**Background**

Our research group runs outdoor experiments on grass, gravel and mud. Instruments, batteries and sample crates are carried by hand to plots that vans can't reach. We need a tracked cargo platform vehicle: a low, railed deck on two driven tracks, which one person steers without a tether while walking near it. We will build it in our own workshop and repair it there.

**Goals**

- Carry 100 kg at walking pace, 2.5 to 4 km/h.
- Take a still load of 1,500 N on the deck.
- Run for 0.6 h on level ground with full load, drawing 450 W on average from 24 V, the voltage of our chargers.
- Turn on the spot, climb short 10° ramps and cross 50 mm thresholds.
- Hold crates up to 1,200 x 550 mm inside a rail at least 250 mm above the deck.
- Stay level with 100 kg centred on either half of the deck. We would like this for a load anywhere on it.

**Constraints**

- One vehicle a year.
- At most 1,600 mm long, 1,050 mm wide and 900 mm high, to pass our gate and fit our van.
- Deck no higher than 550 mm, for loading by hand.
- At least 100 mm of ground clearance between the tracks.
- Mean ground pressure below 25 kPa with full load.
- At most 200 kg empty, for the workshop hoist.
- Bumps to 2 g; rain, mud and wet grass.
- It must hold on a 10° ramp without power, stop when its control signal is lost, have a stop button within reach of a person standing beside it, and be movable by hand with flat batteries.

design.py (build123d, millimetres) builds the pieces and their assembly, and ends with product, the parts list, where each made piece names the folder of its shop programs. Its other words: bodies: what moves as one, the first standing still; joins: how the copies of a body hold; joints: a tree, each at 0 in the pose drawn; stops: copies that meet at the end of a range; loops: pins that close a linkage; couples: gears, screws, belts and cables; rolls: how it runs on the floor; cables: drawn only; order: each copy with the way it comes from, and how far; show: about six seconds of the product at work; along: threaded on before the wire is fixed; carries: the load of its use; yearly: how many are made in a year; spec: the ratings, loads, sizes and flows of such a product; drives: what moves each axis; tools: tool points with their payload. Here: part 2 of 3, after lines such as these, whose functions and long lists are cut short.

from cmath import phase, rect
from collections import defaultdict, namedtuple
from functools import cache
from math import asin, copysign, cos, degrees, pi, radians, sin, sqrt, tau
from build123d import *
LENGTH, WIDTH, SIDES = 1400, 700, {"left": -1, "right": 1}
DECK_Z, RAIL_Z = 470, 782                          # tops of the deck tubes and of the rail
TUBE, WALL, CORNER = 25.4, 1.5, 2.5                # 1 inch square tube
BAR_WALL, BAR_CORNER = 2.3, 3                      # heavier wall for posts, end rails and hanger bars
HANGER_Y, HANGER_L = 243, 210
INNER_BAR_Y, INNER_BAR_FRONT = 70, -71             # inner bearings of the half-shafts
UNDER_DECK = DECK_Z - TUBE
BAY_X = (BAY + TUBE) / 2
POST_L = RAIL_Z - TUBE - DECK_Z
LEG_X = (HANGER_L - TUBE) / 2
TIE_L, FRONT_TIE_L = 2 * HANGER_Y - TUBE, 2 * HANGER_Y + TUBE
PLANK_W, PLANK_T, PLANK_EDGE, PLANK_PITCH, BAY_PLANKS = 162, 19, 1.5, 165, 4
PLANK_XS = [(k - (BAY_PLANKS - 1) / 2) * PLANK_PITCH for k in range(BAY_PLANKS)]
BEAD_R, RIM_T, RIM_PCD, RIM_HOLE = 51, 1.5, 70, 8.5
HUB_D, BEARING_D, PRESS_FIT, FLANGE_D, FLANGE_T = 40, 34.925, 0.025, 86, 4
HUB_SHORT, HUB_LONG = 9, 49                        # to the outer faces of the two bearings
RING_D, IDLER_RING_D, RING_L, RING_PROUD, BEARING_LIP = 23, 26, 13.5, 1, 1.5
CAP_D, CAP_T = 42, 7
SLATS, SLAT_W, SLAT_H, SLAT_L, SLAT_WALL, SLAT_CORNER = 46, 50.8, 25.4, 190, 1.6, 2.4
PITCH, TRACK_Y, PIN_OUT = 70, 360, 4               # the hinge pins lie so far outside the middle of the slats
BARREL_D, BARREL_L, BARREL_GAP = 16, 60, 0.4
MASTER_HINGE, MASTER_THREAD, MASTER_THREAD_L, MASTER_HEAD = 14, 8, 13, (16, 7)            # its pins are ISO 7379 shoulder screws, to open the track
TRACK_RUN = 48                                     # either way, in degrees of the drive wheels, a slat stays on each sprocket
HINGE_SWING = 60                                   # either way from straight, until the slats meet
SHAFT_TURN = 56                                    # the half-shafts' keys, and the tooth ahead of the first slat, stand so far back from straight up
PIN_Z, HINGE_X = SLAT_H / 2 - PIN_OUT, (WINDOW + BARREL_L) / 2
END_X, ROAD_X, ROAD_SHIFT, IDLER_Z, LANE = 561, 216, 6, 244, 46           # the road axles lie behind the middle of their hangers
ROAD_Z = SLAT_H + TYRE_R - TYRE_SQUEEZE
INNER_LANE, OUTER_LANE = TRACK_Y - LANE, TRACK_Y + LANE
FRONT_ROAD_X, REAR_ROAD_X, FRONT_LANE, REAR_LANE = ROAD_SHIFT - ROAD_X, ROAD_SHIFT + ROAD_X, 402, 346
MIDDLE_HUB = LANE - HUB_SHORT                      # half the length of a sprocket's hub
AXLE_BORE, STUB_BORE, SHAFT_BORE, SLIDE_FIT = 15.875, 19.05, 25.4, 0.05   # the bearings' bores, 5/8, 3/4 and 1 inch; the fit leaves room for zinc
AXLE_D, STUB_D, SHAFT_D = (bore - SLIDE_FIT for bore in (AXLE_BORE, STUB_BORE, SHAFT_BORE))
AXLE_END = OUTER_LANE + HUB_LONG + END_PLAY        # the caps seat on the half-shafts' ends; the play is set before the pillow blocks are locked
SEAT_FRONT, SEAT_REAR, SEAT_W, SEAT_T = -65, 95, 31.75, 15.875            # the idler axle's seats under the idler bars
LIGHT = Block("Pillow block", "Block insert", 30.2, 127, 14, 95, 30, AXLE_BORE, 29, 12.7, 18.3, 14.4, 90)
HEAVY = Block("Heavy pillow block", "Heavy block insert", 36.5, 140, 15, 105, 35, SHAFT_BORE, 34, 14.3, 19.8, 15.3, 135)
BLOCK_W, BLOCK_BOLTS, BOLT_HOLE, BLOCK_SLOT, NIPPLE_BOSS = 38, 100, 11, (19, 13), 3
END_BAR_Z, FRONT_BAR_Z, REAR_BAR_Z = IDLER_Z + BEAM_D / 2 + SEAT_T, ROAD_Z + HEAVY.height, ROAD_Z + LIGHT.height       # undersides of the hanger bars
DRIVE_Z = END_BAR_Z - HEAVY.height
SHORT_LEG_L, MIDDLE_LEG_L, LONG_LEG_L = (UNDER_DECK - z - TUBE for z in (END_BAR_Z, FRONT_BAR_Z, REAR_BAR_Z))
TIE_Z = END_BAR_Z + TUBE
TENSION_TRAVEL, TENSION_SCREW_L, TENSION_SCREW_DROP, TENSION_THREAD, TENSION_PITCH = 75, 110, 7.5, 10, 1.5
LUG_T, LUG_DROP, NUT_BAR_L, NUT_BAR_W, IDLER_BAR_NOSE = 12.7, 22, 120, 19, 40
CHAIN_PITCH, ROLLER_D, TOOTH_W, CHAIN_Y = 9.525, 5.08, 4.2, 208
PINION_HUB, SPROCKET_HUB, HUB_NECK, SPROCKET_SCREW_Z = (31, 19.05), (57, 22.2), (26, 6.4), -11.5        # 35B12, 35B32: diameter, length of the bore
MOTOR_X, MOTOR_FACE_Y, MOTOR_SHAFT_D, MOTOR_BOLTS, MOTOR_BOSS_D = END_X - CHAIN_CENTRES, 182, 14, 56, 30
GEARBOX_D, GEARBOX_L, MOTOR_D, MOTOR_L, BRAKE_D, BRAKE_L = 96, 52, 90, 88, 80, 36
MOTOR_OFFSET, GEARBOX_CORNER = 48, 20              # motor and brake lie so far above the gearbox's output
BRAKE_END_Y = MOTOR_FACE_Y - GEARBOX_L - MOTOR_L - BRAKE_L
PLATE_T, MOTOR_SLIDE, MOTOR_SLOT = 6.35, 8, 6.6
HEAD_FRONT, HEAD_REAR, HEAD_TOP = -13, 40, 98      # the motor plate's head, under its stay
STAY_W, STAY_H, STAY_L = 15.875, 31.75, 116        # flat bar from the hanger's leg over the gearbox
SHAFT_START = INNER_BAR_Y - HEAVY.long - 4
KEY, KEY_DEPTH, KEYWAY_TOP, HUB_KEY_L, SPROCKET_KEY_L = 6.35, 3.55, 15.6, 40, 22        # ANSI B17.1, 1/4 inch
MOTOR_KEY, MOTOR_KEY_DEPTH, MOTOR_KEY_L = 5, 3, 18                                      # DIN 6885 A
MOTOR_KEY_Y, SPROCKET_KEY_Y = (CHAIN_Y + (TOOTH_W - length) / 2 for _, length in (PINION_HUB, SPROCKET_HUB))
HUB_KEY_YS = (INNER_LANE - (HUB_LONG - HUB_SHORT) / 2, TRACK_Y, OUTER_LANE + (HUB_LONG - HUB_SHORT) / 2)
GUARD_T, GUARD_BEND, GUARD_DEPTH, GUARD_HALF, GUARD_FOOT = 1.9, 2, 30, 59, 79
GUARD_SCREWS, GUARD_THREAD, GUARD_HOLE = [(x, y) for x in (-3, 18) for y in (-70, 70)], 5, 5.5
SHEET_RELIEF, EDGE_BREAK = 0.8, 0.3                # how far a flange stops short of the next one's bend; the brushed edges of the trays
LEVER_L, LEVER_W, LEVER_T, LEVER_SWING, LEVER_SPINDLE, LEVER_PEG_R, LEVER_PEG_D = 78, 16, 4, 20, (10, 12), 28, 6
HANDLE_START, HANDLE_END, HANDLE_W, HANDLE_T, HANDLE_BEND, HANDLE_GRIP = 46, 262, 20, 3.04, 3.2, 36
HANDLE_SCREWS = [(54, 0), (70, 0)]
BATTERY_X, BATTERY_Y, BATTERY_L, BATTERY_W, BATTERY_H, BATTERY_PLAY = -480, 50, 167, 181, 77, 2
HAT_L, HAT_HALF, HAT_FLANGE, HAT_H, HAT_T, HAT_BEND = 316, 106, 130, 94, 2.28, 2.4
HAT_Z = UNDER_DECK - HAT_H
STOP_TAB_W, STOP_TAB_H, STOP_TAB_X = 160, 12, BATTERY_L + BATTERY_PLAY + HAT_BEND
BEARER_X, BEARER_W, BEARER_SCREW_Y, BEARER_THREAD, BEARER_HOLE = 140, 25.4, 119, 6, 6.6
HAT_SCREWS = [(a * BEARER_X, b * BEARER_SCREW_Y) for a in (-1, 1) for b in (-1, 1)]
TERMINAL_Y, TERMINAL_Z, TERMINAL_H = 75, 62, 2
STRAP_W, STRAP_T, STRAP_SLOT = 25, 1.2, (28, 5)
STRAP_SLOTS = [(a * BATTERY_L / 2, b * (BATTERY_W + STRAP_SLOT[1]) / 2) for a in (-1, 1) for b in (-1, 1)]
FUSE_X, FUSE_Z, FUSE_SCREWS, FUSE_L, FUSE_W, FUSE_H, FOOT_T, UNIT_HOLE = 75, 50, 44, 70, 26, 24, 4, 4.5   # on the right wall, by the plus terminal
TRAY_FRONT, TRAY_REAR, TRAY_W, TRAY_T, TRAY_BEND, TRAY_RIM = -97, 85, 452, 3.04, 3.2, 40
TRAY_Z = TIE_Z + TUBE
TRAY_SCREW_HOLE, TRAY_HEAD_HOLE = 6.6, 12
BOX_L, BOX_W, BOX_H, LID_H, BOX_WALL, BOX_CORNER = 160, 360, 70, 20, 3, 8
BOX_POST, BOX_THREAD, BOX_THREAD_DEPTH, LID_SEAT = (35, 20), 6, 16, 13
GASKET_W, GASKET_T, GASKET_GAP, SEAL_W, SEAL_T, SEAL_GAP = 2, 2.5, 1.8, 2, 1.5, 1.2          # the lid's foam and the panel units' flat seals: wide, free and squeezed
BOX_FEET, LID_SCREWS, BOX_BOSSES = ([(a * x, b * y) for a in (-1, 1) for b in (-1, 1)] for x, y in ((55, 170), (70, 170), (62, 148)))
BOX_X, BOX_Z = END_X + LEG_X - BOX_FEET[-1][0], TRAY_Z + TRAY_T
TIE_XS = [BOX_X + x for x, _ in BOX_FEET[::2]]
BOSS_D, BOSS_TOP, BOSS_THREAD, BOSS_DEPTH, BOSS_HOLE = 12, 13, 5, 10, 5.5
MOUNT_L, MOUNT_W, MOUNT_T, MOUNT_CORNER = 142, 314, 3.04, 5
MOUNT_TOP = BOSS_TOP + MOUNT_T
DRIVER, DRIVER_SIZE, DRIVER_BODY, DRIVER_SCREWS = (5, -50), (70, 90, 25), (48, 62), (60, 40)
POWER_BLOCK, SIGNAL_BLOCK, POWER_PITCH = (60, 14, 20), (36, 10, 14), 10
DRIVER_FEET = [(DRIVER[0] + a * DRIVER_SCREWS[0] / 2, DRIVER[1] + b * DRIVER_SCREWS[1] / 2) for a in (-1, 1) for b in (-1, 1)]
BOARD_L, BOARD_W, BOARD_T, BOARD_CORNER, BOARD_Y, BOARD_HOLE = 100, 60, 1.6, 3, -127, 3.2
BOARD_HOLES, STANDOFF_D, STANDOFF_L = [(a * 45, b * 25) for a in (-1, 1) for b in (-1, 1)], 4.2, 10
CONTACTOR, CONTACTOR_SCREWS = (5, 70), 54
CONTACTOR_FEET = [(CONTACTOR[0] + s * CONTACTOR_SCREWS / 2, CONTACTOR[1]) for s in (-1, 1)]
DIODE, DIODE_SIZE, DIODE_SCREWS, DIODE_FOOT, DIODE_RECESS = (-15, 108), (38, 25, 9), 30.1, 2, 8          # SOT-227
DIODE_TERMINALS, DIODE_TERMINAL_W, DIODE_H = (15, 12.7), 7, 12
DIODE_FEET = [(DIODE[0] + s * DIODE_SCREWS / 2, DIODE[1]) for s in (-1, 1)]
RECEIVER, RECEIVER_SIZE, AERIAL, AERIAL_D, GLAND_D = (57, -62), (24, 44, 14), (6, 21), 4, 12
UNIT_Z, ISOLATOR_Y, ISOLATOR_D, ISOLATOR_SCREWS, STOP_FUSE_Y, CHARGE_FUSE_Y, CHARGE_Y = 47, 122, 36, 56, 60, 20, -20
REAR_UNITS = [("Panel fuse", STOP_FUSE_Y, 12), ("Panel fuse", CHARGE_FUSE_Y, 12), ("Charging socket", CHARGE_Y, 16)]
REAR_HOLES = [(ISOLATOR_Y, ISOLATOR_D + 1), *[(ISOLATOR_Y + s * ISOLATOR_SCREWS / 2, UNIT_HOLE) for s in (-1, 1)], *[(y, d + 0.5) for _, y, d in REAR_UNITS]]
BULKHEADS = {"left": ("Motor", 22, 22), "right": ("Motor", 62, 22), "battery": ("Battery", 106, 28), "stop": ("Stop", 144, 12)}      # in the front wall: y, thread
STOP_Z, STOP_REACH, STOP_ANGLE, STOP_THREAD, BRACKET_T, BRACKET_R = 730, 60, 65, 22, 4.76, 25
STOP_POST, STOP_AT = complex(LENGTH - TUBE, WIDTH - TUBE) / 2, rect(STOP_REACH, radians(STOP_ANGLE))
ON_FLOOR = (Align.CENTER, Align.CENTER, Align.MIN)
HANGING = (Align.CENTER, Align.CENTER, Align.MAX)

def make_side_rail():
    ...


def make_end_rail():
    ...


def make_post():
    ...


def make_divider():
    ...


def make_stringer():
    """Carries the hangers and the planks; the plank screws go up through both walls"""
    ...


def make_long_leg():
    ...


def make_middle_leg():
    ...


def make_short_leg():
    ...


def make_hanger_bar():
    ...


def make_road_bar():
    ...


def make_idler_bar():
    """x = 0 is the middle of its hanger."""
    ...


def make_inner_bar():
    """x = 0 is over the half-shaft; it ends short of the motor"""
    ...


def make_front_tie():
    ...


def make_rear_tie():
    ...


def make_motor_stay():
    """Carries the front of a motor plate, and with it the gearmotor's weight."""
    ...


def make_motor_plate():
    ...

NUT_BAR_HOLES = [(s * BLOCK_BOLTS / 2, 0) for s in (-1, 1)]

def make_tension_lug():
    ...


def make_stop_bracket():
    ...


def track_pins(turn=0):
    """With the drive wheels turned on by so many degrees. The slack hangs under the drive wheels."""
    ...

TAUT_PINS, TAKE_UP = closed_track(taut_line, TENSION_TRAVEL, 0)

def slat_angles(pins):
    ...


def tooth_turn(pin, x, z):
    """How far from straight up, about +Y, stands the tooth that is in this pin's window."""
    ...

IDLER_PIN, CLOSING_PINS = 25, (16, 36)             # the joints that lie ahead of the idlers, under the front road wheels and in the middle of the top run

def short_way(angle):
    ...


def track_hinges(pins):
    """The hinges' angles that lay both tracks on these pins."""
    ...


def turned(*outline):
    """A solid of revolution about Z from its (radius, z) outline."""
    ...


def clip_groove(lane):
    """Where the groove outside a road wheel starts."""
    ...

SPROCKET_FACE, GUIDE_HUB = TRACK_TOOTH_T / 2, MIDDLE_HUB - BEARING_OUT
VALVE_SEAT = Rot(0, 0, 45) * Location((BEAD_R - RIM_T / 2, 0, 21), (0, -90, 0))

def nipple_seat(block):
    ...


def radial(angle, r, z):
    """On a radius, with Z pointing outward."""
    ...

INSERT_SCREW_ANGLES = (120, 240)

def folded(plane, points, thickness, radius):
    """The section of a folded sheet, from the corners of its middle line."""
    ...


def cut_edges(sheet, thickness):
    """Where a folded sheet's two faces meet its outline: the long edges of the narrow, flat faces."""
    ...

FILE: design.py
FUSE_HOLES = [(FUSE_X, FUSE_Z + s * FUSE_SCREWS / 2) for s in (-1, 1)]


def make_battery_tray():
    """A hat section, hung by its brims. The open ends drain it."""
    t, side, top, stop = HAT_T, HAT_HALF - HAT_T / 2, HAT_H - HAT_T / 2, STOP_TAB_X + HAT_T / 2
    with BuildPart() as tray:
        hat = [(-HAT_FLANGE, top), (-side, top), (-side, t / 2), (side, t / 2), (side, top), (HAT_FLANGE, top)]
        extrude(folded(Plane.YZ, hat, t, HAT_BEND), HAT_L / 2, dir=(1, 0, 0), both=True)
        stops = [(-stop, STOP_TAB_H), (-stop, t / 2), (stop, t / 2), (stop, STOP_TAB_H)]
        extrude(folded(Plane.XZ, stops, t, HAT_BEND), STOP_TAB_W / 2, dir=(0, 1, 0), both=True)
        chamfer(cut_edges(tray, t), EDGE_BREAK)
        with BuildSketch():
            with Locations(*HAT_SCREWS):
                Circle(BEARER_HOLE / 2)
            with Locations(*STRAP_SLOTS):
                SlotOverall(sum(STRAP_SLOT), STRAP_SLOT[1])
        extrude(amount=HAT_H, mode=Mode.SUBTRACT)
        with BuildSketch(Plane.XZ):
            with Locations(*FUSE_HOLES):
                Circle(UNIT_HOLE / 2)
        extrude(amount=-HAT_HALF, mode=Mode.SUBTRACT)
    return tray.part


def tray_notch():
    with BuildSketch() as notch:
        with Locations((TRAY_FRONT, 0)):
            RectangleRounded(2 * (BOX_WALL - BOX_L / 2 - TRAY_FRONT), BOX_W, BOX_CORNER)
    return notch.sketch


def make_control_tray():
    """A channel about the middle of the box, which it shields from what the tracks throw up. Its open ends drain it, and a notch leaves room for a hand at the plugs."""
    t, y = TRAY_T, (TRAY_W - TRAY_T) / 2
    with BuildPart() as tray:
        channel = folded(Plane.YZ.offset(TRAY_FRONT), [(-y, TRAY_RIM), (-y, t / 2), (y, t / 2), (y, TRAY_RIM)], t, TRAY_BEND)
        extrude(channel, TRAY_REAR - TRAY_FRONT, dir=(1, 0, 0))
        extrude(tray_notch(), t, dir=(0, 0, 1), mode=Mode.SUBTRACT)
        chamfer(cut_edges(tray, t), EDGE_BREAK)
        with Locations(*BOX_FEET):
            Hole(TRAY_SCREW_HOLE / 2)
    return tray.part


# ---------------------------------------------------------------- electrics

def box_room(out=0):
    with BuildSketch() as room:
        Rectangle(BOX_L + 2 * (out - BOX_WALL), BOX_W + 2 * (out - BOX_POST[1]))
        Rectangle(BOX_L + 2 * (out - BOX_POST[0]), BOX_W + 2 * (out - BOX_WALL))
        fillet(room.vertices(), BOX_WALL)
    return room.sketch


def box_half(height):
    """Open upward, with a post in each corner."""
    with BuildPart() as half:
        with BuildSketch():
            RectangleRounded(BOX_L, BOX_W, BOX_CORNER)
        extrude(amount=height)
        fillet(half.edges().group_by(Axis.Z)[0], 2)
        extrude(Pos(0, 0, BOX_WALL) * box_room(), height, dir=(0, 0, 1), mode=Mode.SUBTRACT)
    return half.part


BOX_TAPS = [(BOX_THREAD, 1, x, y, z, z + way * BOX_THREAD_DEPTH) for places, z, way in ((BOX_FEET, 0, 1), (LID_SCREWS, BOX_H, -1)) for x, y in places]
BOX_TAPS += [(BOSS_THREAD, 0.8, x, y, BOSS_TOP, BOSS_TOP - BOSS_DEPTH) for x, y in BOX_BOSSES]


def make_control_box():
    """Its threads are blind. The supplier drills the walls for the panel units."""
    with BuildPart() as box:
        add(box_half(BOX_H))
        with Locations(*BOX_BOSSES):
            Cylinder(BOSS_D / 2, BOSS_TOP, align=ON_FLOOR)
        for d, _, x, y, start, end in BOX_TAPS:
            with Locations((x, y, (start + end) / 2)):
                Cylinder(d / 2, abs(end - start), mode=Mode.SUBTRACT)
        for wall, z, holes in ((Plane.YZ.offset(BOX_L / 2), UNIT_Z, REAR_HOLES), (Plane.YZ.offset(BOX_WALL - BOX_L / 2), UNIT_Z, [(y, d + 0.5) for _, y, d in BULKHEADS.values()]),
                               (Plane.XZ.offset(BOX_W / 2), AERIAL[1], [(AERIAL[0], GLAND_D + 0.5)])):
            with BuildSketch(wall):
                for along, d in holes:
                    with Locations((along, z)):
                        Circle(d / 2)
            extrude(amount=-BOX_WALL, mode=Mode.SUBTRACT)
    return box.part


def make_box_lid():
    """z = 0 is its top. The gasket lies in a rebate of its rim."""
    with BuildPart() as lid:
        add(box_half(LID_H))
        extrude(Pos(0, 0, LID_H) * box_room(GASKET_W), GASKET_GAP, dir=(0, 0, -1), mode=Mode.SUBTRACT)
        with Locations(*[Plane((x, y, 0), z_dir=(0, 0, -1)) for x, y in LID_SCREWS]):
            CounterBoreHole(TRAY_SCREW_HOLE / 2, TRAY_HEAD_HOLE / 2, LID_H - LID_SEAT)
    return lid.part


def make_box_gasket():
    with BuildPart() as gasket:
        extrude(box_room(GASKET_W), GASKET_T, dir=(0, 0, 1))
        extrude(box_room(), GASKET_T, dir=(0, 0, 1), mode=Mode.SUBTRACT)
    return gasket.part


STANDOFFS = [(x, BOARD_Y + y) for x, y in BOARD_HOLES]


def mounting_plate_outline():
    with BuildSketch() as plate:
        RectangleRounded(MOUNT_L, MOUNT_W, MOUNT_CORNER)
        for places, d in ((BOX_BOSSES, BOSS_HOLE), (DRIVER_FEET + CONTACTOR_FEET + DIODE_FEET, UNIT_HOLE), (STANDOFFS, STANDOFF_D)):
            with Locations(*places):
                Circle(d / 2, mode=Mode.SUBTRACT)
    return plate.sketch


def make_mounting_plate():
    with BuildPart() as plate:
        extrude(mounting_plate_outline(), MOUNT_T)
    return plate.part


def make_motor_driver():
    """On its aluminium base, with the screw terminals of battery and motors toward +Y and those of the signals toward -Y."""
    length, width, height = DRIVER_SIZE
    with BuildPart() as driver:
        with BuildSketch():
            RectangleRounded(length, width, 3)
            with GridLocations(*DRIVER_SCREWS, 2, 2):
                Circle(UNIT_HOLE / 2, mode=Mode.SUBTRACT)
        extrude(amount=FOOT_T)
        Box(*DRIVER_BODY, height, align=ON_FLOOR)
        for block, s in ((POWER_BLOCK, 1), (SIGNAL_BLOCK, -1)):
            with Locations((0, s * (width - block[1]) / 2)):
                Box(*block, align=ON_FLOOR)
    return driver.part


def make_drive_board():
    with BuildPart() as board:
        with BuildSketch():
            RectangleRounded(BOARD_L, BOARD_W, BOARD_CORNER)
            with Locations(*BOARD_HOLES):
                Circle(BOARD_HOLE / 2, mode=Mode.SUBTRACT)
        extrude(amount=BOARD_T)
    return board.part


def make_receiver():
    with BuildPart() as receiver:
        Box(*RECEIVER_SIZE, align=ON_FLOOR)
        fillet(receiver.edges().filter_by(Axis.Z), 3)
    return receiver.part


TERMINAL_X = BATTERY_L / 2 + TERMINAL_H


def make_battery():
    """It lies on its side, with the M5 terminals toward +X and the plus toward +Y."""
    with BuildPart() as battery:
        Box(BATTERY_L, BATTERY_W, BATTERY_H, align=ON_FLOOR)
        fillet(battery.edges().filter_by(Axis.X), 3)
        with BuildSketch(Plane.YZ.offset(BATTERY_L / 2)):
            with Locations((-TERMINAL_Y, TERMINAL_Z), (TERMINAL_Y, TERMINAL_Z)):
                Circle(6)
        extrude(amount=TERMINAL_H)
        with Locations(*[Plane((TERMINAL_X, s * TERMINAL_Y, TERMINAL_Z), z_dir=(1, 0, 0)) for s in (-1, 1)]):
            Hole(2.5, 10)
    return battery.part


LUG_REACH = 18


def make_cable_lug():
    with BuildPart() as lug:
        with BuildSketch():
            SlotCenterPoint((2, 0), (4, 0), 10)
            Circle(5.3 / 2, mode=Mode.SUBTRACT)
        extrude(amount=1)
        with BuildSketch(Plane.YZ.offset(8)):
            with Locations((0, 3)):
                Circle(3.2)
        extrude(amount=LUG_REACH - 8)
    return lug.part


def make_terminal_cap():
    """A boot over terminal, lug and the cable's end, which grips the screw's head."""
    with BuildPart() as boot:
        for r, half, length, top, mode in ((10, 6, LUG_REACH + 5, 9, Mode.ADD), (8.5, 4.5, LUG_REACH + 6, 7.5, Mode.SUBTRACT)):
            with BuildSketch(Plane.XY.offset(-TERMINAL_H)):
                Circle(r)
                Rectangle(length, 2 * half, align=(Align.MIN, Align.CENTER))
            extrude(amount=TERMINAL_H + top, mode=mode)
        add(turned((4.15, 1), (6, 1), (6, 8), (0, 8), (0, 6), (4.15, 6)))
    return boot.part


def make_battery_strap():
    """Round the battery and through two slots in the tray's floor, with its cam buckle underneath."""
    with BuildPart() as strap:
        with BuildSketch(Plane.YZ):
            with Locations((0, (HAT_T + BATTERY_H) / 2)):
                for out, mode in ((2 * STRAP_T, Mode.ADD), (0, Mode.SUBTRACT)):
                    Rectangle(BATTERY_W + out, HAT_T + BATTERY_H + out, mode=mode)
        extrude(amount=STRAP_W / 2, both=True)
        Box(STRAP_W + 6, 36, 9, align=HANGING)
    return strap.part


LEAD_D, TIE_W, TIE_T = 5.5, 2.5, 1


def make_cable_tie():
    """Round a frame tube along Z, with room for two leads on its +Y face."""
    face = TUBE / 2
    with BuildPart() as tie:
        with BuildSketch():
            for out, mode in ((TIE_T, Mode.ADD), (0, Mode.SUBTRACT)):
                r, leads = face + out, face + LEAD_D + out
                Polygon((-r, -r), (r, -r), (r, r), (LEAD_D + out, leads), (-LEAD_D - out, leads), (-r, r), align=None, mode=mode)
        extrude(amount=TIE_W / 2, both=True)
        with Locations((face, face / 2, 0)):
            Box(4, 5, 4.5, align=(Align.MIN, Align.CENTER, Align.CENTER))
    return tie.part


CONTACTOR_H, STUD_L, STUD_PITCH = 56, 12, 22


def footed_unit(screws, thickness=FOOT_T):
    with BuildPart() as foot:
        with BuildSketch():
            SlotCenterToCenter(screws, 14)
            with GridLocations(screws, 0, 2, 1):
                Circle(UNIT_HOLE / 2, mode=Mode.SUBTRACT)
        extrude(amount=thickness)
    return foot.part


def make_contactor():
    with BuildPart() as contactor:
        add(footed_unit(CONTACTOR_SCREWS))
        Cylinder(20, CONTACTOR_H, align=ON_FLOOR)
        with GridLocations(0, STUD_PITCH, 1, 2):
            Cylinder(3, CONTACTOR_H + STUD_L, align=ON_FLOOR)
        with GridLocations(STUD_PITCH, 0, 2, 1):                  # coil tabs
            Box(5, 1, CONTACTOR_H + STUD_L / 2, align=ON_FLOOR)
    return contactor.part


def make_return_diode():
    """Across the contactor: once that is open, it leads what the motors feed back to the battery."""
    with BuildPart() as diode:
        Box(*DIODE_SIZE, align=ON_FLOOR)
        with GridLocations(*DIODE_TERMINALS, 2, 2):
            Box(DIODE_TERMINAL_W, DIODE_TERMINAL_W, DIODE_H, align=ON_FLOOR)
        with BuildSketch(Plane.XY.offset(DIODE_FOOT)):
            with GridLocations(DIODE_SCREWS + DIODE_RECESS, 0, 2, 1):
                SlotCenterToCenter(DIODE_RECESS, DIODE_RECESS)
        extrude(amount=DIODE_H, mode=Mode.SUBTRACT)
        with GridLocations(DIODE_SCREWS, 0, 2, 1):
            Hole(UNIT_HOLE / 2)
    return diode.part


def make_main_fuse():
    """The holder's cover shuts over both studs; the leads go in at its ends."""
    with BuildPart() as holder:
        Box(FUSE_W, FUSE_L, FUSE_H, align=ON_FLOOR)
        fillet(holder.edges().group_by(Axis.Z)[-1], 3)
        add(footed_unit(FUSE_SCREWS))
    return holder.part


ISOLATOR_HEAD, ISOLATOR_BACK, STOP_BACK, PANEL_UNIT_BACK, TAB_L, COUPLING = 42, 36, 40, 20, 6, 13


def make_isolator():
    """Like the other panel units, it stands on its seal at z = 0."""
    with BuildPart() as switch:
        add(footed_unit(ISOLATOR_SCREWS))
        Cylinder(ISOLATOR_HEAD / 2, 9, align=ON_FLOOR)
        Box(8, 38, 24, align=ON_FLOOR)
        Cylinder(ISOLATOR_D / 2, ISOLATOR_BACK, align=HANGING)
        with GridLocations(STUD_PITCH, 0, 2, 1):
            Cylinder(3, ISOLATOR_BACK + STUD_L, align=HANGING)
    return switch.part


def make_isolator_seal():
    with BuildPart() as seal:
        add(footed_unit(ISOLATOR_SCREWS, SEAL_T))
        Cylinder(ISOLATOR_HEAD / 2, SEAL_T, align=ON_FLOOR)
        Hole(ISOLATOR_D / 2)
    return seal.part


def panel_seal(thread):
    return ring(thread, thread + 2 * SEAL_W, SEAL_T)


def panel_unit(thread, back, *head):
    """A threaded body with two tabs behind, under a head given by its outline."""
    with BuildPart() as unit:
        add(turned((0, -back), (thread / 2 - 1, -back), (thread / 2 - 1, -10), (thread / 2, -10), (thread / 2, 0), *head))
        with GridLocations(thread / 2, 0, 2, 1):
            Box(0.8, 4, back + TAB_L, align=HANGING)
    return unit.part


def make_stop_button():
    """Its contacts are potted, and its cable is moulded in."""
    r = STOP_THREAD / 2
    return turned((0, -STOP_BACK), (5, -STOP_BACK), (r - 1, 8 - STOP_BACK), (r - 1, -12), (r, -12), (r, 0),
                  (15, 0), (15, 8), (9, 10), (9, 16), (20, 18), (20, 24), (17, 28), (8, 30), (0, 30))


def make_charging_socket():
    return panel_unit(16, PANEL_UNIT_BACK, (10, 0), (10, 2), (8, 2), (8, 8), (6.5, 8), (6.5, 1), (0, 1))


def make_panel_fuse():
    return panel_unit(12, PANEL_UNIT_BACK, (8, 0), (8, 3), (6, 3), (6, 11), (0, 11))


def bulkhead(thread):
    r = thread / 2
    return panel_unit(thread, PANEL_UNIT_BACK, (r + 3, 0), (r + 3, 3), (r, 3), (r, COUPLING), (r - 2, COUPLING), (r - 2, 5), (0, 5))


def connector_end(thread):
    return 2 * thread + 12


def connector(thread):
    """Keyed inside; its ring screws onto the bulkhead, whose seal is at z = 0."""
    r, end = thread / 2, connector_end(thread)
    return turned((0, 5.5), (r - 2.1, 5.5), (r - 2.1, COUPLING), (r, COUPLING), (r, 5), (r + 3.5, 5), (r + 3.5, 18), (r + 1, 20), (r + 1, end - 10), (r - 2, end), (0, end))


# ---------------------------------------------------------------- standard parts

def hexagon(across, height):
    with BuildPart() as prism:
        with BuildSketch():
            RegularPolygon(across / 2, 6, major_radius=False)
        extrude(amount=height)
        edge = across / 16
        add(turned((0, 0), (across / 2, 0), (across * 0.6, edge * 1.3), (across * 0.6, height - edge * 1.3), (across / 2, height), (0, height)), mode=Mode.INTERSECT)
    return prism.part


def shank(d, length):
    return turned((0, 0), (d / 2, 0), (d / 2, 0.6 - length), (d / 2 - 0.6, -length), (0, -length))


def hex_bolt(d, length, across, head):
    with BuildPart() as bolt:
        add([hexagon(across, head), shank(d, length)])
    return bolt.part


def nut(d, across, height, collar=0):
    with BuildPart() as part:
        add(hexagon(across, height))
        if collar:
            with Locations((0, 0, height)):
                Cone(across * 0.47, across * 0.4, collar, align=ON_FLOOR)
        Hole(d / 2)
    return part.part


def ring(bore, d, height):
    return turned((bore / 2, 0), (d / 2, 0), (d / 2, height), (bore / 2, height))


def socket_screw(body, top, across, depth):
    with BuildPart() as screw:
        add(body)
        with BuildSketch(Plane.XY.offset(top)):
            RegularPolygon(across / 2, 6, major_radius=False)
        extrude(amount=-depth, mode=Mode.SUBTRACT)
    return screw.part


def cap_screw(d, length, head_d, across):
    return socket_screw([turned((0, 0), (head_d / 2, 0), (head_d / 2, d * 0.9), (head_d / 2 - d / 12, d), (0, d)), shank(d, length)], d, across, d * 0.55)


def countersunk_screw(d, length, across):
    r, head = d / 2, 1.12 * d
    return socket_screw(turned((0, 0), (head, 0), (r, r - head), (r, d / 10 - length), (r - d / 10, -length), (0, -length)), 0, across, 0.44 * d)


def set_screw():
    return socket_screw(shank(6, 6), 0, 3, 2.3)


def pan_screw(d, length, head_d, head, point):
    with BuildPart() as screw:
        add(turned((0, head), (head_d / 3, head), (head_d / 2, head / 2), (head_d / 2, 0), (d / 2, 0), (d / 2, point - length), (d / 10 if point > 1 else d / 2 - point, -length), (0, -length)))
        with Locations((0, 0, head)):
            for turn in (0, 90):
                Box(d, d / 5, head, rotation=(0, 0, turn), mode=Mode.SUBTRACT)
    return screw.part


def e_clip(groove, outside, thickness):
    with BuildPart() as clip:
        add(ring(groove, outside, thickness))
        Box(outside, 0.85 * groove, 4 * thickness, align=(Align.MIN, Align.CENTER, Align.CENTER), mode=Mode.SUBTRACT)
    return clip.part


def gland(d, across, height, bore, cable_d):
    """Tightened, with its seal closed on the cable."""
    cap = across * 0.555
    with BuildPart() as body:
        add([hexagon(across, 3.5), turned((0, -8), (d / 2, -8), (d / 2, 3), (across * 0.4, 3.5), (across * 0.4, 5.5), (cap, 5.5), (cap, height - 6), (across * 0.4, height), (0, height))])
        Hole(bore / 2)
        with Locations((0, 0, height - 8)):
            add(ring(cable_d, bore, 6))
    return body.part


# ---------------------------------------------------------------- where each copy goes, what joins it, and when

PLACES, BODIES, JOINS, JOINTS, STOPS, LOOPS, COUPLES, DRIVES, ORDER = defaultdict(list), {"frame": []}, [], [], [], [], [], [], []
UP, DOWN, FORWARD, BACK = [0, 0, 1], [0, 0, -1], [-1, 0, 0], [1, 0, 0]
OVER = Rot(180, 0, 0)


def put(piece, place, body="frame"):
    """Places a copy, and gives its name."""
    PLACES[piece].append(place)
    BODIES.setdefault(body, []).append(name := f"{piece}-{len(PLACES[piece])}")
    return name


def step(copies, way, travel):
    return {"put": [copies] if isinstance(copies, str) else list(copies), "from": [round(v, 6) for v in way], "travel": travel}


def route(copies, *moves):
    return {"put": [copies] if isinstance(copies, str) else list(copies), "path": [[round(v, 3) for v in move] for move in moves]}


def built_aside(name, steps, way, travel):
    return [{"group": name, "steps": steps}, step("@" + name, way, travel)]


def axis_of(place, axis=(0, 0, 1)):
    return (place * Pos(*axis)).position - place.position


def across(x, y, z, way, turn=0):
    """A place on an axle: Z along way * Y, and X up, turned on by so many degrees about +Y."""
    return Location((x, y, z), (0, turn, 0)) * Plane((0, 0, 0), x_dir=(0, 0, 1), z_dir=(0, way, 0)).location


def facing(x, y, z, way=1):
    """Z along way * X, and X along +Y."""
    return Plane((x, y, z), x_dir=(0, 1, 0), z_dir=(way, 0, 0)).location


def hinge(name, on, moves, x, y, z, **more):
    JOINTS.append({"name": name, "type": "hinge", "on": on, "moves": moves, "at": [round(v, 4) for v in (x, y, z)], "axis": [0, 1, 0], **more})


def weld(copy, *others):
    JOINS.extend([copy, other, "weld"] for other in others)
    return copy


def lay_frame():
    """MIG welded, then painted."""
    crosswise = Rot(0, 0, 90)

    def rectangle(top):
        sides = [put("Side rail", Location((0, s * (WIDTH - TUBE) / 2, top - TUBE / 2), (0, 0, 90 + 90 * s))) for s in (-1, 1)]
        return sides, [weld(put("End rail", Location((s * (LENGTH - TUBE) / 2, 0, top - TUBE / 2), (0, 0, 90 * s))), *sides) for s in (-1, 1)]

    def upright(x, y, z, vent_way):
        return Plane((x, y, z), x_dir=UP, z_dir=[-v for v in vent_way]).location

    sides, ends = rectangle(DECK_Z)
    top_sides, top_ends = rectangle(RAIL_Z)
    divider = weld(put("Divider", Pos(0, 0, DECK_Z - TUBE / 2) * crosswise), *sides)
    stringers = {(a, s): weld(put("Stringer", Pos(a * BAY_X, s * HANGER_Y, DECK_Z - TUBE / 2)), divider, ends[a > 0]) for a in (-1, 1) for s in (-1, 1)}
    posts = [weld(put("Post", upright(k * (LENGTH - TUBE) / 2, s * (WIDTH - TUBE) / 2, DECK_Z + POST_L / 2, (0, -s, 0))), sides[s > 0], top_sides[s > 0])
             for k in (-1, 0, 1) for s in (-1, 1)]
    legs, bars = {}, []
    for x, z, leg, length in ((-END_X, END_BAR_Z, "Short leg", SHORT_LEG_L), (-ROAD_X, FRONT_BAR_Z, "Middle leg", MIDDLE_LEG_L),
                              (ROAD_X, REAR_BAR_Z, "Long leg", LONG_LEG_L), (END_X, END_BAR_Z, "Short leg", SHORT_LEG_L)):
        for s in (-1, 1):
            for a in (-1, 1):
                legs[x, s, a] = weld(put(leg, upright(x + a * LEG_X, s * HANGER_Y, UNDER_DECK - length / 2, (0, -s, 0))), stringers[copysign(1, x), s])
            bars.append(weld(put({-END_X: "Idler bar", END_X: "Hanger bar"}.get(x, "Road bar"), Pos(x, s * HANGER_Y, z + TUBE / 2)), legs[x, s, -1], legs[x, s, 1]))
    ties = [weld(put(tie, Pos(x, 0, TIE_Z + TUBE / 2) * crosswise), *on)
            for tie, x, on in zip(("Front tie", "Rear tie"), TIE_XS, (bars[-2:], [legs[END_X, s, 1] for s in (-1, 1)]))]
    inner_bars = [weld(put("Inner bar", Pos(END_X, s * INNER_BAR_Y, END_BAR_Z + TUBE / 2)), *ties) for s in (-1, 1)]
    plates = [weld(put("Motor plate", Location((MOTOR_X, s * (MOTOR_FACE_Y + PLATE_T / 2) + PLATE_T / 2, DRIVE_Z), (90, 0, 0))), *ties) for s in (-1, 1)]
    stays = [weld(put("Motor stay", Pos(END_X - (HANGER_L + STAY_W) / 2, s * (HANGER_Y + (TUBE - STAY_L) / 2), DRIVE_Z + HEAD_TOP + STAY_H / 2) * crosswise),
                  legs[END_X, s, -1], plates[s > 0]) for s in (-1, 1)]
    lugs = [weld(put("Tension lug", facing(HANGER_L / 2 - END_X, s * HANGER_Y, END_BAR_Z)), bars[s > 0]) for s in (-1, 1)]
    bearers = [weld(put("Tray bearer", Pos(BATTERY_X + a * BEARER_X, 0, UNDER_DECK) * crosswise), stringers[-1, -1], stringers[-1, 1]) for a in (-1, 1)]
    bracket = weld(put("Stop bracket", Pos(STOP_POST.real, STOP_POST.imag, STOP_Z - BRACKET_T)), posts[-1])
    ORDER.extend([step(sides, UP, 40), step(ends, UP, 40), step(divider, UP, 40), step(stringers.values(), UP, 40), step(bearers, DOWN, 40),
                  step(posts, UP, 40), step(bracket, [1, 1, 0], 40), step(top_sides, UP, 40), step(top_ends, UP, 40), step(legs.values(), DOWN, 40), step(bars, DOWN, 40),
                  route(ties[0], (0, 0, 10), (0, FRONT_TIE_L + TUBE, 0)), step(ties[1], BACK, 60), step(inner_bars, DOWN, 40), step(plates, DOWN, 40), step(stays, FORWARD, 40), step(lugs, BACK, 40)])


LOCKS = []                                         # set screws and grease nipples go in when the wheels are on and the end play is set


def fit_block(block, x, y, z, comes_from, turning_body):
    """Slides a pillow block onto its shaft, with the nipple forward and the set screws inward."""
    housing, insert = across(x, y, z, -1), across(x, y, z, -copysign(1, y))
    for angle in INSERT_SCREW_ANGLES:
        seat = insert * radial(angle, (block.bore - SLIDE_FIT) / 2 + 6, block.screw_z)
        LOCKS.append(step(put("Set screw", seat, turning_body), axis_of(seat), 10))
    nipple = housing * nipple_seat(block)
    LOCKS.append(step(put("Grease nipple", nipple), axis_of(nipple), 10))
    return [step([put(block.housing, housing), put(block.insert, insert, turning_body)], [0, comes_from, 0], 260)]


def bolt_blocks(block, middles, bar_z):
    for x, y in middles:
        from_above, from_below = [(0, 0, 26), (0, copysign(40, y), 0)], [(0, 0, -60)]
        for piece, z, flip, moves in (("Crush sleeve", bar_z + BAR_WALL, Rot(), from_above), ("Block washer", bar_z - block.foot, OVER, from_below),
                                      ("Block bolt", bar_z - block.foot - 2, OVER, from_below), ("Block washer", bar_z + TUBE, Rot(), from_above),
                                      ("Block nut", bar_z + TUBE + 2, Rot(), from_above)):
            ORDER.append(route([put(piece, Pos(x + a * BLOCK_BOLTS / 2, y, z) * flip) for a in (-1, 1)], *moves))

def lay_idler_axle():
    """MIG welded on a jig with the stubs preheated, then painted."""
    body, z = "idler carriage", END_BAR_Z - SEAT_T
    beam = put("Idler axle", Location((-END_X, 0, IDLER_Z), (0, 0, 90)), body)
    stubs = [across(-END_X, s * HANGER_Y, IDLER_Z, s) for s in (-1, 1)]
    steps = [step(beam, UP, 20), *[step(weld(put("Idler stub", stub, body), beam), axis_of(stub), 30) for stub in stubs],
             step([weld(put("Axle seat", Pos(-END_X, s * HANGER_Y, z + SEAT_T / 2), body), beam) for s in (-1, 1)], UP, 20)]
    ORDER.extend(built_aside("idler axle", steps, DOWN, 80))
    feet = [(x - END_X, s * HANGER_Y) for s in (-1, 1) for x, _ in NUT_BAR_HOLES]
    ORDER.extend([step([put("Nut bar", Pos(-END_X, s * HANGER_Y, END_BAR_Z + BAR_WALL), body) for s in (-1, 1)], FORWARD, 220),
                  step([put("Block washer", Pos(x, y, z) * OVER, body) for x, y in feet], DOWN, 10),
                  step([put("Idler bolt", Pos(x, y, z - 2) * OVER, body) for x, y in feet], DOWN, 40)])
    reach, taut = int(TAKE_UP), {**track_hinges(TAUT_PINS), **{f"{side} track": 0 for side in SIDES}}
    JOINTS.append({"name": "tension", "type": "slide", "on": "frame", "moves": body, "at": [-END_X, -HANGER_Y, END_BAR_Z], "axis": BACK,
                   "range": [-reach, 0], "holds_by": ["Axle seat-1", "Idler bar-1"], "after": taut})
    lug_face, tip, z = HANGER_L / 2 - END_X + LUG_T, SEAT_REAR - END_X, END_BAR_Z - TENSION_SCREW_DROP
    for side, s in SIDES.items():
        name = f"{side} tension screw"
        screw = put("Tension screw", facing(tip + TENSION_SCREW_L, s * HANGER_Y, z), name)
        jam_nut = put("Jam nut", facing(lug_face, s * HANGER_Y, z))            # it is slackened for setting
        ORDER.extend([{"group": name, "steps": [step(screw, BACK, 20), step(jam_nut, FORWARD, 40)]}, route("@" + name, (24, 0, 0), (0, -s * 100, 0))])
        JOINTS.append({"name": name, "type": "screw", "on": "frame", "moves": name, "at": [lug_face, s * HANGER_Y, z], "axis": BACK, "pitch": TENSION_PITCH,
                       "range": [round(-reach / TENSION_PITCH * 360), 0], "after": {**taut, "tension": -reach}})


def lay_road_axles():
    """The wheels turn on their own bearings."""
    for piece, x, block in (("Front road axle", FRONT_ROAD_X, HEAVY), ("Rear road axle", REAR_ROAD_X, LIGHT)):
        steps = [step(put(piece, across(x, 0, ROAD_Z, 1)), UP, 20)]
        for s in (-1, 1):
            steps += fit_block(block, x, s * HANGER_Y, ROAD_Z, s, "frame")
        ORDER.extend(built_aside(piece.lower(), steps, DOWN, 80))
        bolt_blocks(block, [(x, s * HANGER_Y) for s in (-1, 1)], ROAD_Z + block.height)


KEY_WAY = axis_of(Rot(0, SHAFT_TURN, 0))


def lay_half_shaft(side, s):
    body = f"{side} drive"
    on_shaft = lambda y: across(END_X, s * y, DRIVE_Z, s, SHAFT_TURN)
    steps = [step(put("Half shaft", on_shaft(SHAFT_START), body), UP, 20), step(put("Sprocket key", on_shaft(SPROCKET_KEY_Y) * Pos(SHAFT_D / 2 - KEY_DEPTH), body), KEY_WAY, 10),
             step(put("Sprocket", on_shaft(CHAIN_Y), body), axis_of(on_shaft(0)), 280),
             step(put("Set screw", on_shaft(CHAIN_Y) * radial(180, SHAFT_D / 2 + 6, SPROCKET_SCREW_Z), body), -KEY_WAY, 20)]
    steps += fit_block(HEAVY, END_X, s * HANGER_Y, DRIVE_Z, s, body) + fit_block(HEAVY, END_X, s * INNER_BAR_Y, DRIVE_Z, -s, body)
    ORDER.extend(built_aside(f"{side} half shaft", steps, DOWN, 80))
    bolt_blocks(HEAVY, [(END_X, s * HANGER_Y), (END_X, s * INNER_BAR_Y)], END_BAR_Z)
    hinge(body, "frame", body, END_X, s * HANGER_Y, DRIVE_Z)


def on_motor(s, y, turn=0, up=0):
    return across(MOTOR_X, s * y, DRIVE_Z + up, s, turn)


def on_brake(s):
    return on_motor(s, BRAKE_END_Y, LEVER_SWING / 2 - 90, MOTOR_OFFSET)


def lay_motor(side, s):
    body, motor_body, release = f"{side} drive", f"{side} pinion", f"{side} brake release"
    out, forward, wheel = axis_of(on_motor(s, 0)), Vector(FORWARD), f"Sprocket-{len(PLACES['Pinion']) + 1}"
    motor, output = put("Gearmotor", on_motor(s, MOTOR_FACE_Y)), put("Gearmotor shaft", on_motor(s, MOTOR_FACE_Y), motor_body)
    can, on_lever = put("Motor can", on_motor(s, MOTOR_FACE_Y - GEARBOX_L, -90, MOTOR_OFFSET)), on_motor(s, BRAKE_END_Y, 90, MOTOR_OFFSET)
    brake, lever = put("Motor brake", on_brake(s)), put("Brake lever", on_lever, release)
    steps = [step([motor, output, can, brake, lever], UP, 20), step(put("Brake handle", on_lever, release), UP, 40),
             step([put("Handle screw", on_lever * Pos(x, y, HANDLE_T), release) for x, y in HANDLE_SCREWS], out, 10),
             step(put("Motor key", on_motor(s, MOTOR_KEY_Y) * Pos(MOTOR_SHAFT_D / 2 - MOTOR_KEY_DEPTH), motor_body), UP, 10),
             step(pinion := put("Pinion", on_motor(s, CHAIN_Y), motor_body), out, 30),
             step(put("Set screw", on_motor(s, CHAIN_Y) * radial(180, MOTOR_SHAFT_D / 2 + 6, SPROCKET_SCREW_Z), motor_body), DOWN, 15)]
    ORDER.extend([{"group": f"{side} gearmotor", "steps": steps}, route(f"@{side} gearmotor", forward * 110, (0, 0, -150))])
    corners = [on_motor(s, MOTOR_FACE_Y + PLATE_T) * Pos(a * MOTOR_BOLTS / 2, b * MOTOR_BOLTS / 2) for a in (-1, 1) for b in (-1, 1)]
    ORDER.append(step([put("Motor washer", place) for place in corners], out, 10))
    ORDER.append(step([put("Motor screw", place * Pos(0, 0, 1.6)) for place in corners], out, 25))
    ORDER.append({"put": [chain := put("Chain", Location((MOTOR_X, s * CHAIN_Y, DRIVE_Z), (90, 0, 0)))], "in_place": "wound"})
    guard = Location((MOTOR_X, s * (MOTOR_FACE_Y + PLATE_T), DRIVE_Z), (-90 * s, 0, 0))
    ORDER.append(route(put("Chain guard", guard), forward * 250, (-200, -s * 30, 0), (0, 0, -200)))
    ORDER.extend(step([put(piece, guard * Pos(x, y, z)) for x, y in GUARD_SCREWS], out, 15) for piece, z in (("Guard washer", GUARD_T), ("Guard screw", GUARD_T + 1)))
    hinge(motor_body, "frame", motor_body, MOTOR_X, s * MOTOR_FACE_Y, DRIVE_Z)
    hinge(release, "frame", release, MOTOR_X, s * BRAKE_END_Y, DRIVE_Z + MOTOR_OFFSET, range=[0, LEVER_SWING], holds_by=[lever, brake])
    STOPS.extend({"joint": release, "at": at, "between": [lever, brake]} for at in (0, LEVER_SWING))
    COUPLES.append({"follows": motor_body, "drive": body, "between": [pinion, wheel], "belt": chain})
    # With 100 kg on the deck a track asks 19 N m on the level and 52 up 10 degrees. Turning on the spot asks 51 at a floor friction of 0.45
    # and 68 at 0.6, for the seconds that it takes. 56 rpm is 3.1 km/h
    DRIVES.append({"joint": body, "by": [motor, output], "rated": 46, "peak": 86, "speed": 337, "brake": True})


def fit_wheel(x, y, z, hub_way, turn, body, carrier=None, bearing=None):
    """A wheel, bolted up on the bench and pushed onto its axle. carrier, bearing: the body of its axle and the bearings that it runs on; a drive wheel has neither."""
    place, rim = (across(x, y, z, way, turn) for way in (hub_way, hub_way if abs(x) == END_X else -hub_way))       # the valve faces where a pump reaches it
    long_side = axis_of(place)
    hub = put("Wheel hub" if carrier else "Drive hub", place, body)
    bolts = [place * Rot(0, 0, 90 * k) * Pos(RIM_PCD / 2) for k in range(4)]
    steps = [step([put("Rim", rim, body), put("Tyre", rim, body), put("Valve", rim * VALVE_SEAT, body)], UP, 20),
             route(hub, long_side * 11, axis_of(rim * VALVE_SEAT) * 5.5, long_side * 40),      # the flange dodges the valve
             step([put("Rim bolt", b * Pos(0, 0, -RIM_T) * OVER, body) for b in bolts], -long_side, 50),
             step([put("Rim nut", b * Pos(0, 0, RIM_T + FLANGE_T), body) for b in bolts], long_side, 50)]
    if carrier:
        steps += fit_bearings(bearing, f"{bearing} spacer", place, HUB_SHORT, HUB_LONG, hub, body, carrier)
    ORDER.extend(built_aside(f"wheel {len(PLACES['Tyre'])}", steps, [0, copysign(1, y), 0], 220))


def fit_bearings(bearing, tube, place, short, long, hub, body, carrier):
    """Presses two bearings into a hub, with a spacer tube between their inner rings."""
    long_side, steps = axis_of(place), []
    for seat, way in ((place * Pos(0, 0, -short), -long_side), (place * Pos(0, 0, long) * OVER, long_side)):
        steps.append(step([outer := put(f"{bearing} outer ring", seat, body), put(f"{bearing} inner ring", seat, carrier)], way, 20))
        JOINS.append([outer, hub, "press"])
    steps.insert(-1, step(put(tube, place * Pos(0, 0, RING_L - short), carrier), long_side, 70))
    hinge(body, carrier, body, *place.position)
    return steps


def sprocket_steps(x, s, z, pin, body, carrier=None):
    """A track sprocket, bolted to its hub on the bench, with a tooth toward that pin of the track. The rear one is keyed, and the front one runs on bearings."""
    place, out = across(x, s * TRACK_Y, z, s, tooth_turn(track_pins()[pin], x, z)), Vector(0, s, 0)
    bolts = [place * Rot(0, 0, 90 * k) * Pos(RIM_PCD / 2) for k in range(4)]
    hub = put("Guide hub" if carrier else "Sprocket hub", place, body)
    steps = [step(hub, UP, 20), step(put("Track sprocket", place, body), -out, 50), step([put("Rim bolt", b * Pos(0, 0, -SPROCKET_FACE) * OVER, body) for b in bolts], -out, 50),
             step([put("Rim nut", b * Pos(0, 0, SPROCKET_FACE + FLANGE_T), body) for b in bolts], out, 50)]
    if carrier:
        steps += fit_bearings("Idler bearing", "Guide bearing spacer", place, MIDDLE_HUB, MIDDLE_HUB, hub, body, carrier)
    return built_aside(f"{body} sprocket", steps, out, 50)


def lay_track(side, s):
    """The hinges are welded between the slats on a flat pitch jig, with a gauge in each window. The master pins close the track round its two sprockets, and
    it goes onto the axles with them."""
    pins, angles, y, out = track_pins(), slat_angles(track_pins()), s * TRACK_Y, [0, s, 0]
    slats, halves, closing, links = [], defaultdict(list), [], [f"{side} slat {k + 1}" for k in range(SLATS)]
    steps = sprocket_steps(END_X, s, DRIVE_Z, 0, f"{side} drive") + sprocket_steps(-END_X, s, IDLER_Z, IDLER_PIN, f"{side} guide", "idler carriage")
    for k, (angle, body) in enumerate(zip(angles, links)):
        at = lambda p: Location((p.real, y, p.imag), (0, -angle, 0)) * Rot(0, 0, 90)
        slats.append(put("Slat", at((pins[k] + pins[k + 1]) / 2) * Pos(0, 0, -PIN_OUT), body))
        for way in (-1, 1):
            first, last = (at(p) * Rot(0, 90 - 90 * way, 0) * Pos(HINGE_X) for p in pins[k:k + 2])
            halves[k, way].append(weld(put("Master nut" if k == MASTER_HINGE else "Hinge pin half", first, body), slats[-1]))
            halves[(k + 1) % SLATS, way].append(weld(put("Master barrel" if k + 1 == MASTER_HINGE else "Hinge socket half", last, body), slats[-1]))
            if k == MASTER_HINGE:
                closing.append(step(put("Master pin", first * Location((BARREL_L / 2, 0, 0), (0, 90, 0)), body), [0, way, 0], 70))
    # On each sprocket one slat lies between two teeth and goes round with it. The others hang on these two, both ways, and meet in the closing pins
    (lower, upper), on_pin = CLOSING_PINS, lambda k: (pins[k].real, y, pins[k].imag)
    hinge(f"{side} track", "frame", links[0], END_X, y, DRIVE_Z, limp=True, range=[-TRACK_RUN, TRACK_RUN])
    hinge(f"{side} track front", f"{side} guide", links[IDLER_PIN], *on_pin(IDLER_PIN), limp=True, range=[-HINGE_SWING / 2, 0])
    for first, end, way in ((1, lower, 1), (0, upper - SLATS, -1), (IDLER_PIN + 1, upper, 1), (IDLER_PIN, lower, -1)):
        for k in (k % SLATS for k in range(first, end, way)):
            straight = round(short_way(angles[k] - angles[k - 1]))
            hinge(f"{side} track hinge {k}", *(links[k - 1], links[k])[::way], *on_pin(k), axis=[0, way, 0], limp=True, range=[straight - HINGE_SWING, straight + HINGE_SWING])
    LOOPS.extend({"between": links[k - 1:k + 1], "at": list(on_pin(k)), "axis": [0, 1, 0]} for k in CLOSING_PINS)
    steps += [step(slats, out, 200)] + [step(pair, [0, way, 0], 90) for (_, way), pair in halves.items()] + closing
    ORDER.extend(built_aside(f"{side} track", steps, out, 220))


def lay_running_gear(side, s):
    def slide_on(piece, x, y, z, body="frame", travel=220):
        ORDER.append(step(put(piece, across(x, s * y, z, s), body), [0, s, 0], travel))

    def hub_key(k):
        ORDER.append(step(put("Hub key", across(END_X, s * HUB_KEY_YS[k], DRIVE_Z, s, SHAFT_TURN) * Pos(SHAFT_D / 2 - KEY_DEPTH), drive), KEY_WAY, 10))

    carriage, drive = "idler carriage", f"{side} drive"
    slide_on("Inner spacer", REAR_ROAD_X, HANGER_Y + LIGHT.short, ROAD_Z)
    for x, lane, turn, name in ((FRONT_ROAD_X, FRONT_LANE, -15, "front"), (REAR_ROAD_X, REAR_LANE, 200, "rear")):
        fit_wheel(x, s * lane, ROAD_Z, -s, turn, f"{side} {name} road wheel", "frame", "Bearing")
        slide_on("Wheel shim", x, lane + HUB_SHORT, ROAD_Z)
        ORDER.append(step(put("Wheel clip", across(x, s * clip_groove(lane), ROAD_Z, s)), DOWN, 19))
    fit_wheel(-END_X, s * INNER_LANE, IDLER_Z, -s, 10, f"{side} inner idler", carriage, "Idler bearing")
    slide_on("Shaft spacer", END_X, HANGER_Y + HEAVY.short, DRIVE_Z, drive)
    hub_key(0)
    fit_wheel(END_X, s * INNER_LANE, DRIVE_Z, -s, SHAFT_TURN, drive)
    hub_key(1)
    lay_track(side, s)
    hub_key(2)
    fit_wheel(END_X, s * OUTER_LANE, DRIVE_Z, s, SHAFT_TURN, drive)
    fit_wheel(-END_X, s * OUTER_LANE, IDLER_Z, s, 10, f"{side} outer idler", carriage, "Idler bearing")
    for x, y, z, body in ((-END_X, OUTER_LANE + HUB_LONG, IDLER_Z, carriage), (END_X, AXLE_END, DRIVE_Z, drive)):
        slide_on("Hub cap", x, y, z, body, 15)
        slide_on("Cap screw", x, y + CAP_T, z, body, 25)


def screw_and_nut(seats, grip):
    """M4 screws on the seats, with lock nuts behind."""
    way = axis_of(seats[0])
    return [step([put("Unit screw", seat) for seat in seats], way, 20), step([put("Unit nut", seat * Pos(0, 0, -grip) * OVER) for seat in seats], -way, 12)]


def panel_mount(piece, seat, thread, wall, travel=40):
    way = axis_of(seat)
    return [step(put(piece, seat), way, travel), step(put(f"Panel nut M{thread}", seat * Pos(0, 0, -wall) * OVER), -way, travel - 10)]


TERMINAL_LEVEL = HAT_Z + HAT_T + TERMINAL_Z
ON_FUSE = Plane((BATTERY_X + FUSE_X, BATTERY_Y + HAT_HALF, HAT_Z + FUSE_Z), x_dir=UP, z_dir=(0, 1, 0)).location


def lay_batteries():
    """They lie back to back, and each goes in from its own end of the tray."""
    tray = put("Battery tray", Pos(BATTERY_X, BATTERY_Y, HAT_Z))
    steps = [step(tray, UP, 20), step(put("Main fuse", ON_FUSE), [0, 1, 0], 40), *screw_and_nut([ON_FUSE * Pos(s * FUSE_SCREWS / 2, 0, FOOT_T) for s in (-1, 1)], FOOT_T + HAT_T)]
    ORDER.extend(built_aside("battery tray", steps, DOWN, 60))
    ORDER.append(step([put("Bearer screw", Pos(BATTERY_X + x, BATTERY_Y + y, UNDER_DECK - HAT_T) * OVER) for x, y in HAT_SCREWS], DOWN, 15))
    for a in (-1, 1):
        x, way = BATTERY_X + a * BATTERY_L / 2, [a, 0, 0]
        battery, strap = put("Battery", Location((x, BATTERY_Y, HAT_Z + HAT_T), (0, 0, 90 - 90 * a))), put("Battery strap", Pos(x, BATTERY_Y, HAT_Z))
        posts = [facing(x + a * TERMINAL_X, BATTERY_Y + s * TERMINAL_Y, TERMINAL_LEVEL, a) * Rot(0, 0, 90 - 90 * s) for s in (-1, 1)]
        screws, caps = [put("Terminal screw", post * Pos(0, 0, 1)) for post in posts], [put("Terminal cap", post) for post in posts]
        ORDER.extend([route(battery, (0, 0, STOP_TAB_H), (a * 330, 0, 0), (0, 0, -200)), {"put": [strap], "in_place": "tied"},
                      step([put("Cable lug", post) for post in posts], way, 10), step(screws, way, 15), step(caps, way, 15)])
        JOINS.extend([[strap, battery, "tie"], [strap, tray, "tie"], *[[cap, screw, "press"] for cap, screw in zip(caps, screws)]])


IN_BOX = Pos(BOX_X, 0, BOX_Z)
ON_MOUNT, ON_BOARD = IN_BOX * Pos(0, 0, MOUNT_TOP), IN_BOX * Pos(0, BOARD_Y, BOSS_TOP + STANDOFF_L + BOARD_T)
BOX_FRONT, BOX_REAR = (BOX_X + a * (BOX_L / 2 + SEAL_GAP) for a in (-1, 1))             # the faces of the panel units' seals


def lay_control_box():
    """It is fitted out, wired and tried on the bench."""
    plate, receiver = put("Mounting plate", IN_BOX * Pos(0, 0, BOSS_TOP)), put("Receiver", ON_MOUNT * Pos(*RECEIVER))
    standoffs = [put("Standoff", IN_BOX * Pos(x, y, BOSS_TOP)) for x, y in STANDOFFS]
    # The receiver is stuck on with foam tape, and the driver lies on heat paste
    JOINS.extend([[receiver, plate, "glue"], *[[standoff, plate, "press"] for standoff in standoffs]])
    steps = [step(plate, UP, 20), step(standoffs, DOWN, 15), step([put("Motor driver", ON_MOUNT * Pos(*DRIVER)), put("Contactor", ON_MOUNT * Pos(*CONTACTOR)), receiver], UP, 20),
             *screw_and_nut([ON_MOUNT * Pos(x, y, FOOT_T) for x, y in DRIVER_FEET + CONTACTOR_FEET], FOOT_T + MOUNT_T),
             step(put("Return diode", ON_MOUNT * Pos(*DIODE)), UP, 20), *screw_and_nut([ON_MOUNT * Pos(x, y, DIODE_FOOT) for x, y in DIODE_FEET], DIODE_FOOT + MOUNT_T),
             step(put("Drive board", ON_BOARD * Pos(0, 0, -BOARD_T)), UP, 20), step([put("Board screw", ON_BOARD * Pos(x, y)) for x, y in BOARD_HOLES], UP, 10)]
    steps = [step(put("Control box", IN_BOX), UP, 20), *built_aside("mounting plate", steps, UP, 90), step([put("Mounting screw", ON_MOUNT * Pos(x, y)) for x, y in BOX_BOSSES], UP, 70)]

    # The gland's sealing ring isn't drawn, and the isolator's screws go in with sealant
    gland, isolator, wall = IN_BOX * across(AERIAL[0], -BOX_W / 2, AERIAL[1], -1), facing(BOX_REAR, ISOLATOR_Y, BOX_Z + UNIT_Z), BOX_WALL + SEAL_GAP
    steps += [step(put("Gland M12", gland), axis_of(gland), 15), step(put("Lock nut M12", gland * Pos(0, 0, -BOX_WALL) * OVER), -axis_of(gland), 10)]
    for piece, seat, d in ([(f"{kind} bulkhead", facing(BOX_FRONT, y, BOX_Z + UNIT_Z, -1), d) for kind, y, d in BULKHEADS.values()]
                           + [(piece, facing(BOX_REAR, y, BOX_Z + UNIT_Z), d) for piece, y, d in REAR_UNITS]):
        steps += [step(put(f"Panel seal M{d}", seat * Pos(0, 0, -SEAL_GAP)), axis_of(seat), 10), *panel_mount(piece, seat, d, wall)]
    lid, gasket = put("Box lid", IN_BOX * Pos(0, 0, BOX_H + LID_H) * OVER), put("Box gasket", IN_BOX * Pos(0, 0, BOX_H + GASKET_GAP - GASKET_T))
    JOINS.append([gasket, lid, "glue"])
    steps += [step(put("Isolator seal", isolator * Pos(0, 0, -SEAL_GAP)), BACK, 10), step(put("Isolator", isolator), BACK, 60),
              *screw_and_nut([isolator * Pos(s * ISOLATOR_SCREWS / 2, 0, FOOT_T) for s in (-1, 1)], FOOT_T + wall),
              *built_aside("lid", [step(lid, UP, 10), step(gasket, DOWN, 10)], UP, 30), step([put("Lid screw", IN_BOX * Pos(x, y, BOX_H + LID_SEAT)) for x, y in LID_SCREWS], UP, 35)]
    from_behind = (0, 0, 6), (240, 0, 0)
    ORDER.extend([route(put("Control tray", Pos(BOX_X, 0, TRAY_Z)), *from_behind), {"group": "control box", "steps": steps}, route("@control box", *from_behind),
                  step([put("Tray screw", Pos(BOX_X + x, y, TRAY_Z - WALL) * OVER) for x, y in BOX_FEET], DOWN, 150)])


STOP_BUTTON = STOP_POST + STOP_AT
LEAD_TIE_XS, STOP_TIE_X, POST_TIE_ZS = [-BAY_X - PLANK_PITCH, PLANK_PITCH - BAY_X, BAY_X - PLANK_PITCH], BAY_X + PLANK_PITCH, (530, 600)


def lay_harness():
    """The leads run along the right stringers, tied where the planks leave a gap, and up behind the post"""
    ORDER.extend(panel_mount("Stop button", Pos(STOP_BUTTON.real, STOP_BUTTON.imag, STOP_Z), STOP_THREAD, BRACKET_T, 50))
    ORDER.append(route([put(f"{kind} connector", facing(BOX_FRONT, y, BOX_Z + UNIT_Z, -1)) for kind, y, _ in BULKHEADS.values()], (-15, 0, 0), (-15, 0, 20), (-130, 0, 0)))
    ties = [(Plane((x, HANGER_Y, DECK_Z - TUBE / 2), x_dir=DOWN, z_dir=FORWARD).location, f"Stringer-{4 if x > 0 else 2}") for x in (*LEAD_TIE_XS, STOP_TIE_X)]
    for place, tube in ties + [(Pos(STOP_POST.real, STOP_POST.imag, z), "Post-6") for z in POST_TIE_ZS]:
        ORDER.append({"put": [tie := put("Cable tie", place)], "in_place": "tied"})
        JOINS.append([tie, tube, "tie"])


def lay_deck():
    xs = [a * BAY_X + x for a in (-1, 1) for x in PLANK_XS]
    ORDER.append(step([put("Plank", Location((x, 0, DECK_Z + PLANK_T / 2), (0, 0, 90))) for x in xs], UP, 30))
    for s in (-1, 1):
        ORDER.append(route([put("Plank screw", Pos(x, s * HANGER_Y, UNDER_DECK) * OVER) for x in xs], (0, 0, -45), (0, s * 150, 0)))


# Steel threads without a lock nut or jam nut go together with medium threadlocker, but for the battery terminals.
lay_frame()
lay_deck()
lay_idler_axle()
lay_road_axles()
for side, s in SIDES.items():
    lay_half_shaft(side, s)
lay_control_box()
for side, s in SIDES.items():
    lay_motor(side, s)
lay_batteries()
lay_harness()
for side, s in SIDES.items():
    lay_running_gear(side, s)
ORDER.extend(LOCKS)


def copies(piece, shape):
    return [place * shape for place in PLACES[piece]]


if __name__ == "__main__":
    assembly = Compound(children=[
        *copies("Side rail", make_side_rail()),  # Side rail
        *copies("End rail", make_end_rail()),  # End rail
        *copies("Post", make_post()),  # Post
        *copies("Divider", make_divider()),  # Divider
        *copies("Stringer", make_stringer()),  # Stringer
        *copies("Long leg", make_long_leg()),  # Long leg
        *copies("Middle leg", make_middle_leg()),  # Middle leg
        *copies("Short leg", make_short_leg()),  # Short leg
        *copies("Hanger bar", make_hanger_bar()),  # Hanger bar
        *copies("Road bar", make_road_bar()),  # Road bar
        *copies("Idler bar", make_idler_bar()),  # Idler bar
        *copies("Inner bar", make_inner_bar()),  # Inner bar
        *copies("Front tie", make_front_tie()),  # Front tie
        *copies("Rear tie", make_rear_tie()),  # Rear tie
        *copies("Motor plate", make_motor_plate()),  # Motor plate
        *copies("Motor stay", make_motor_stay()),  # Motor stay
        *copies("Tension lug", make_tension_lug()),  # Tension lug
        *copies("Stop bracket", make_stop_bracket()),  # Stop bracket
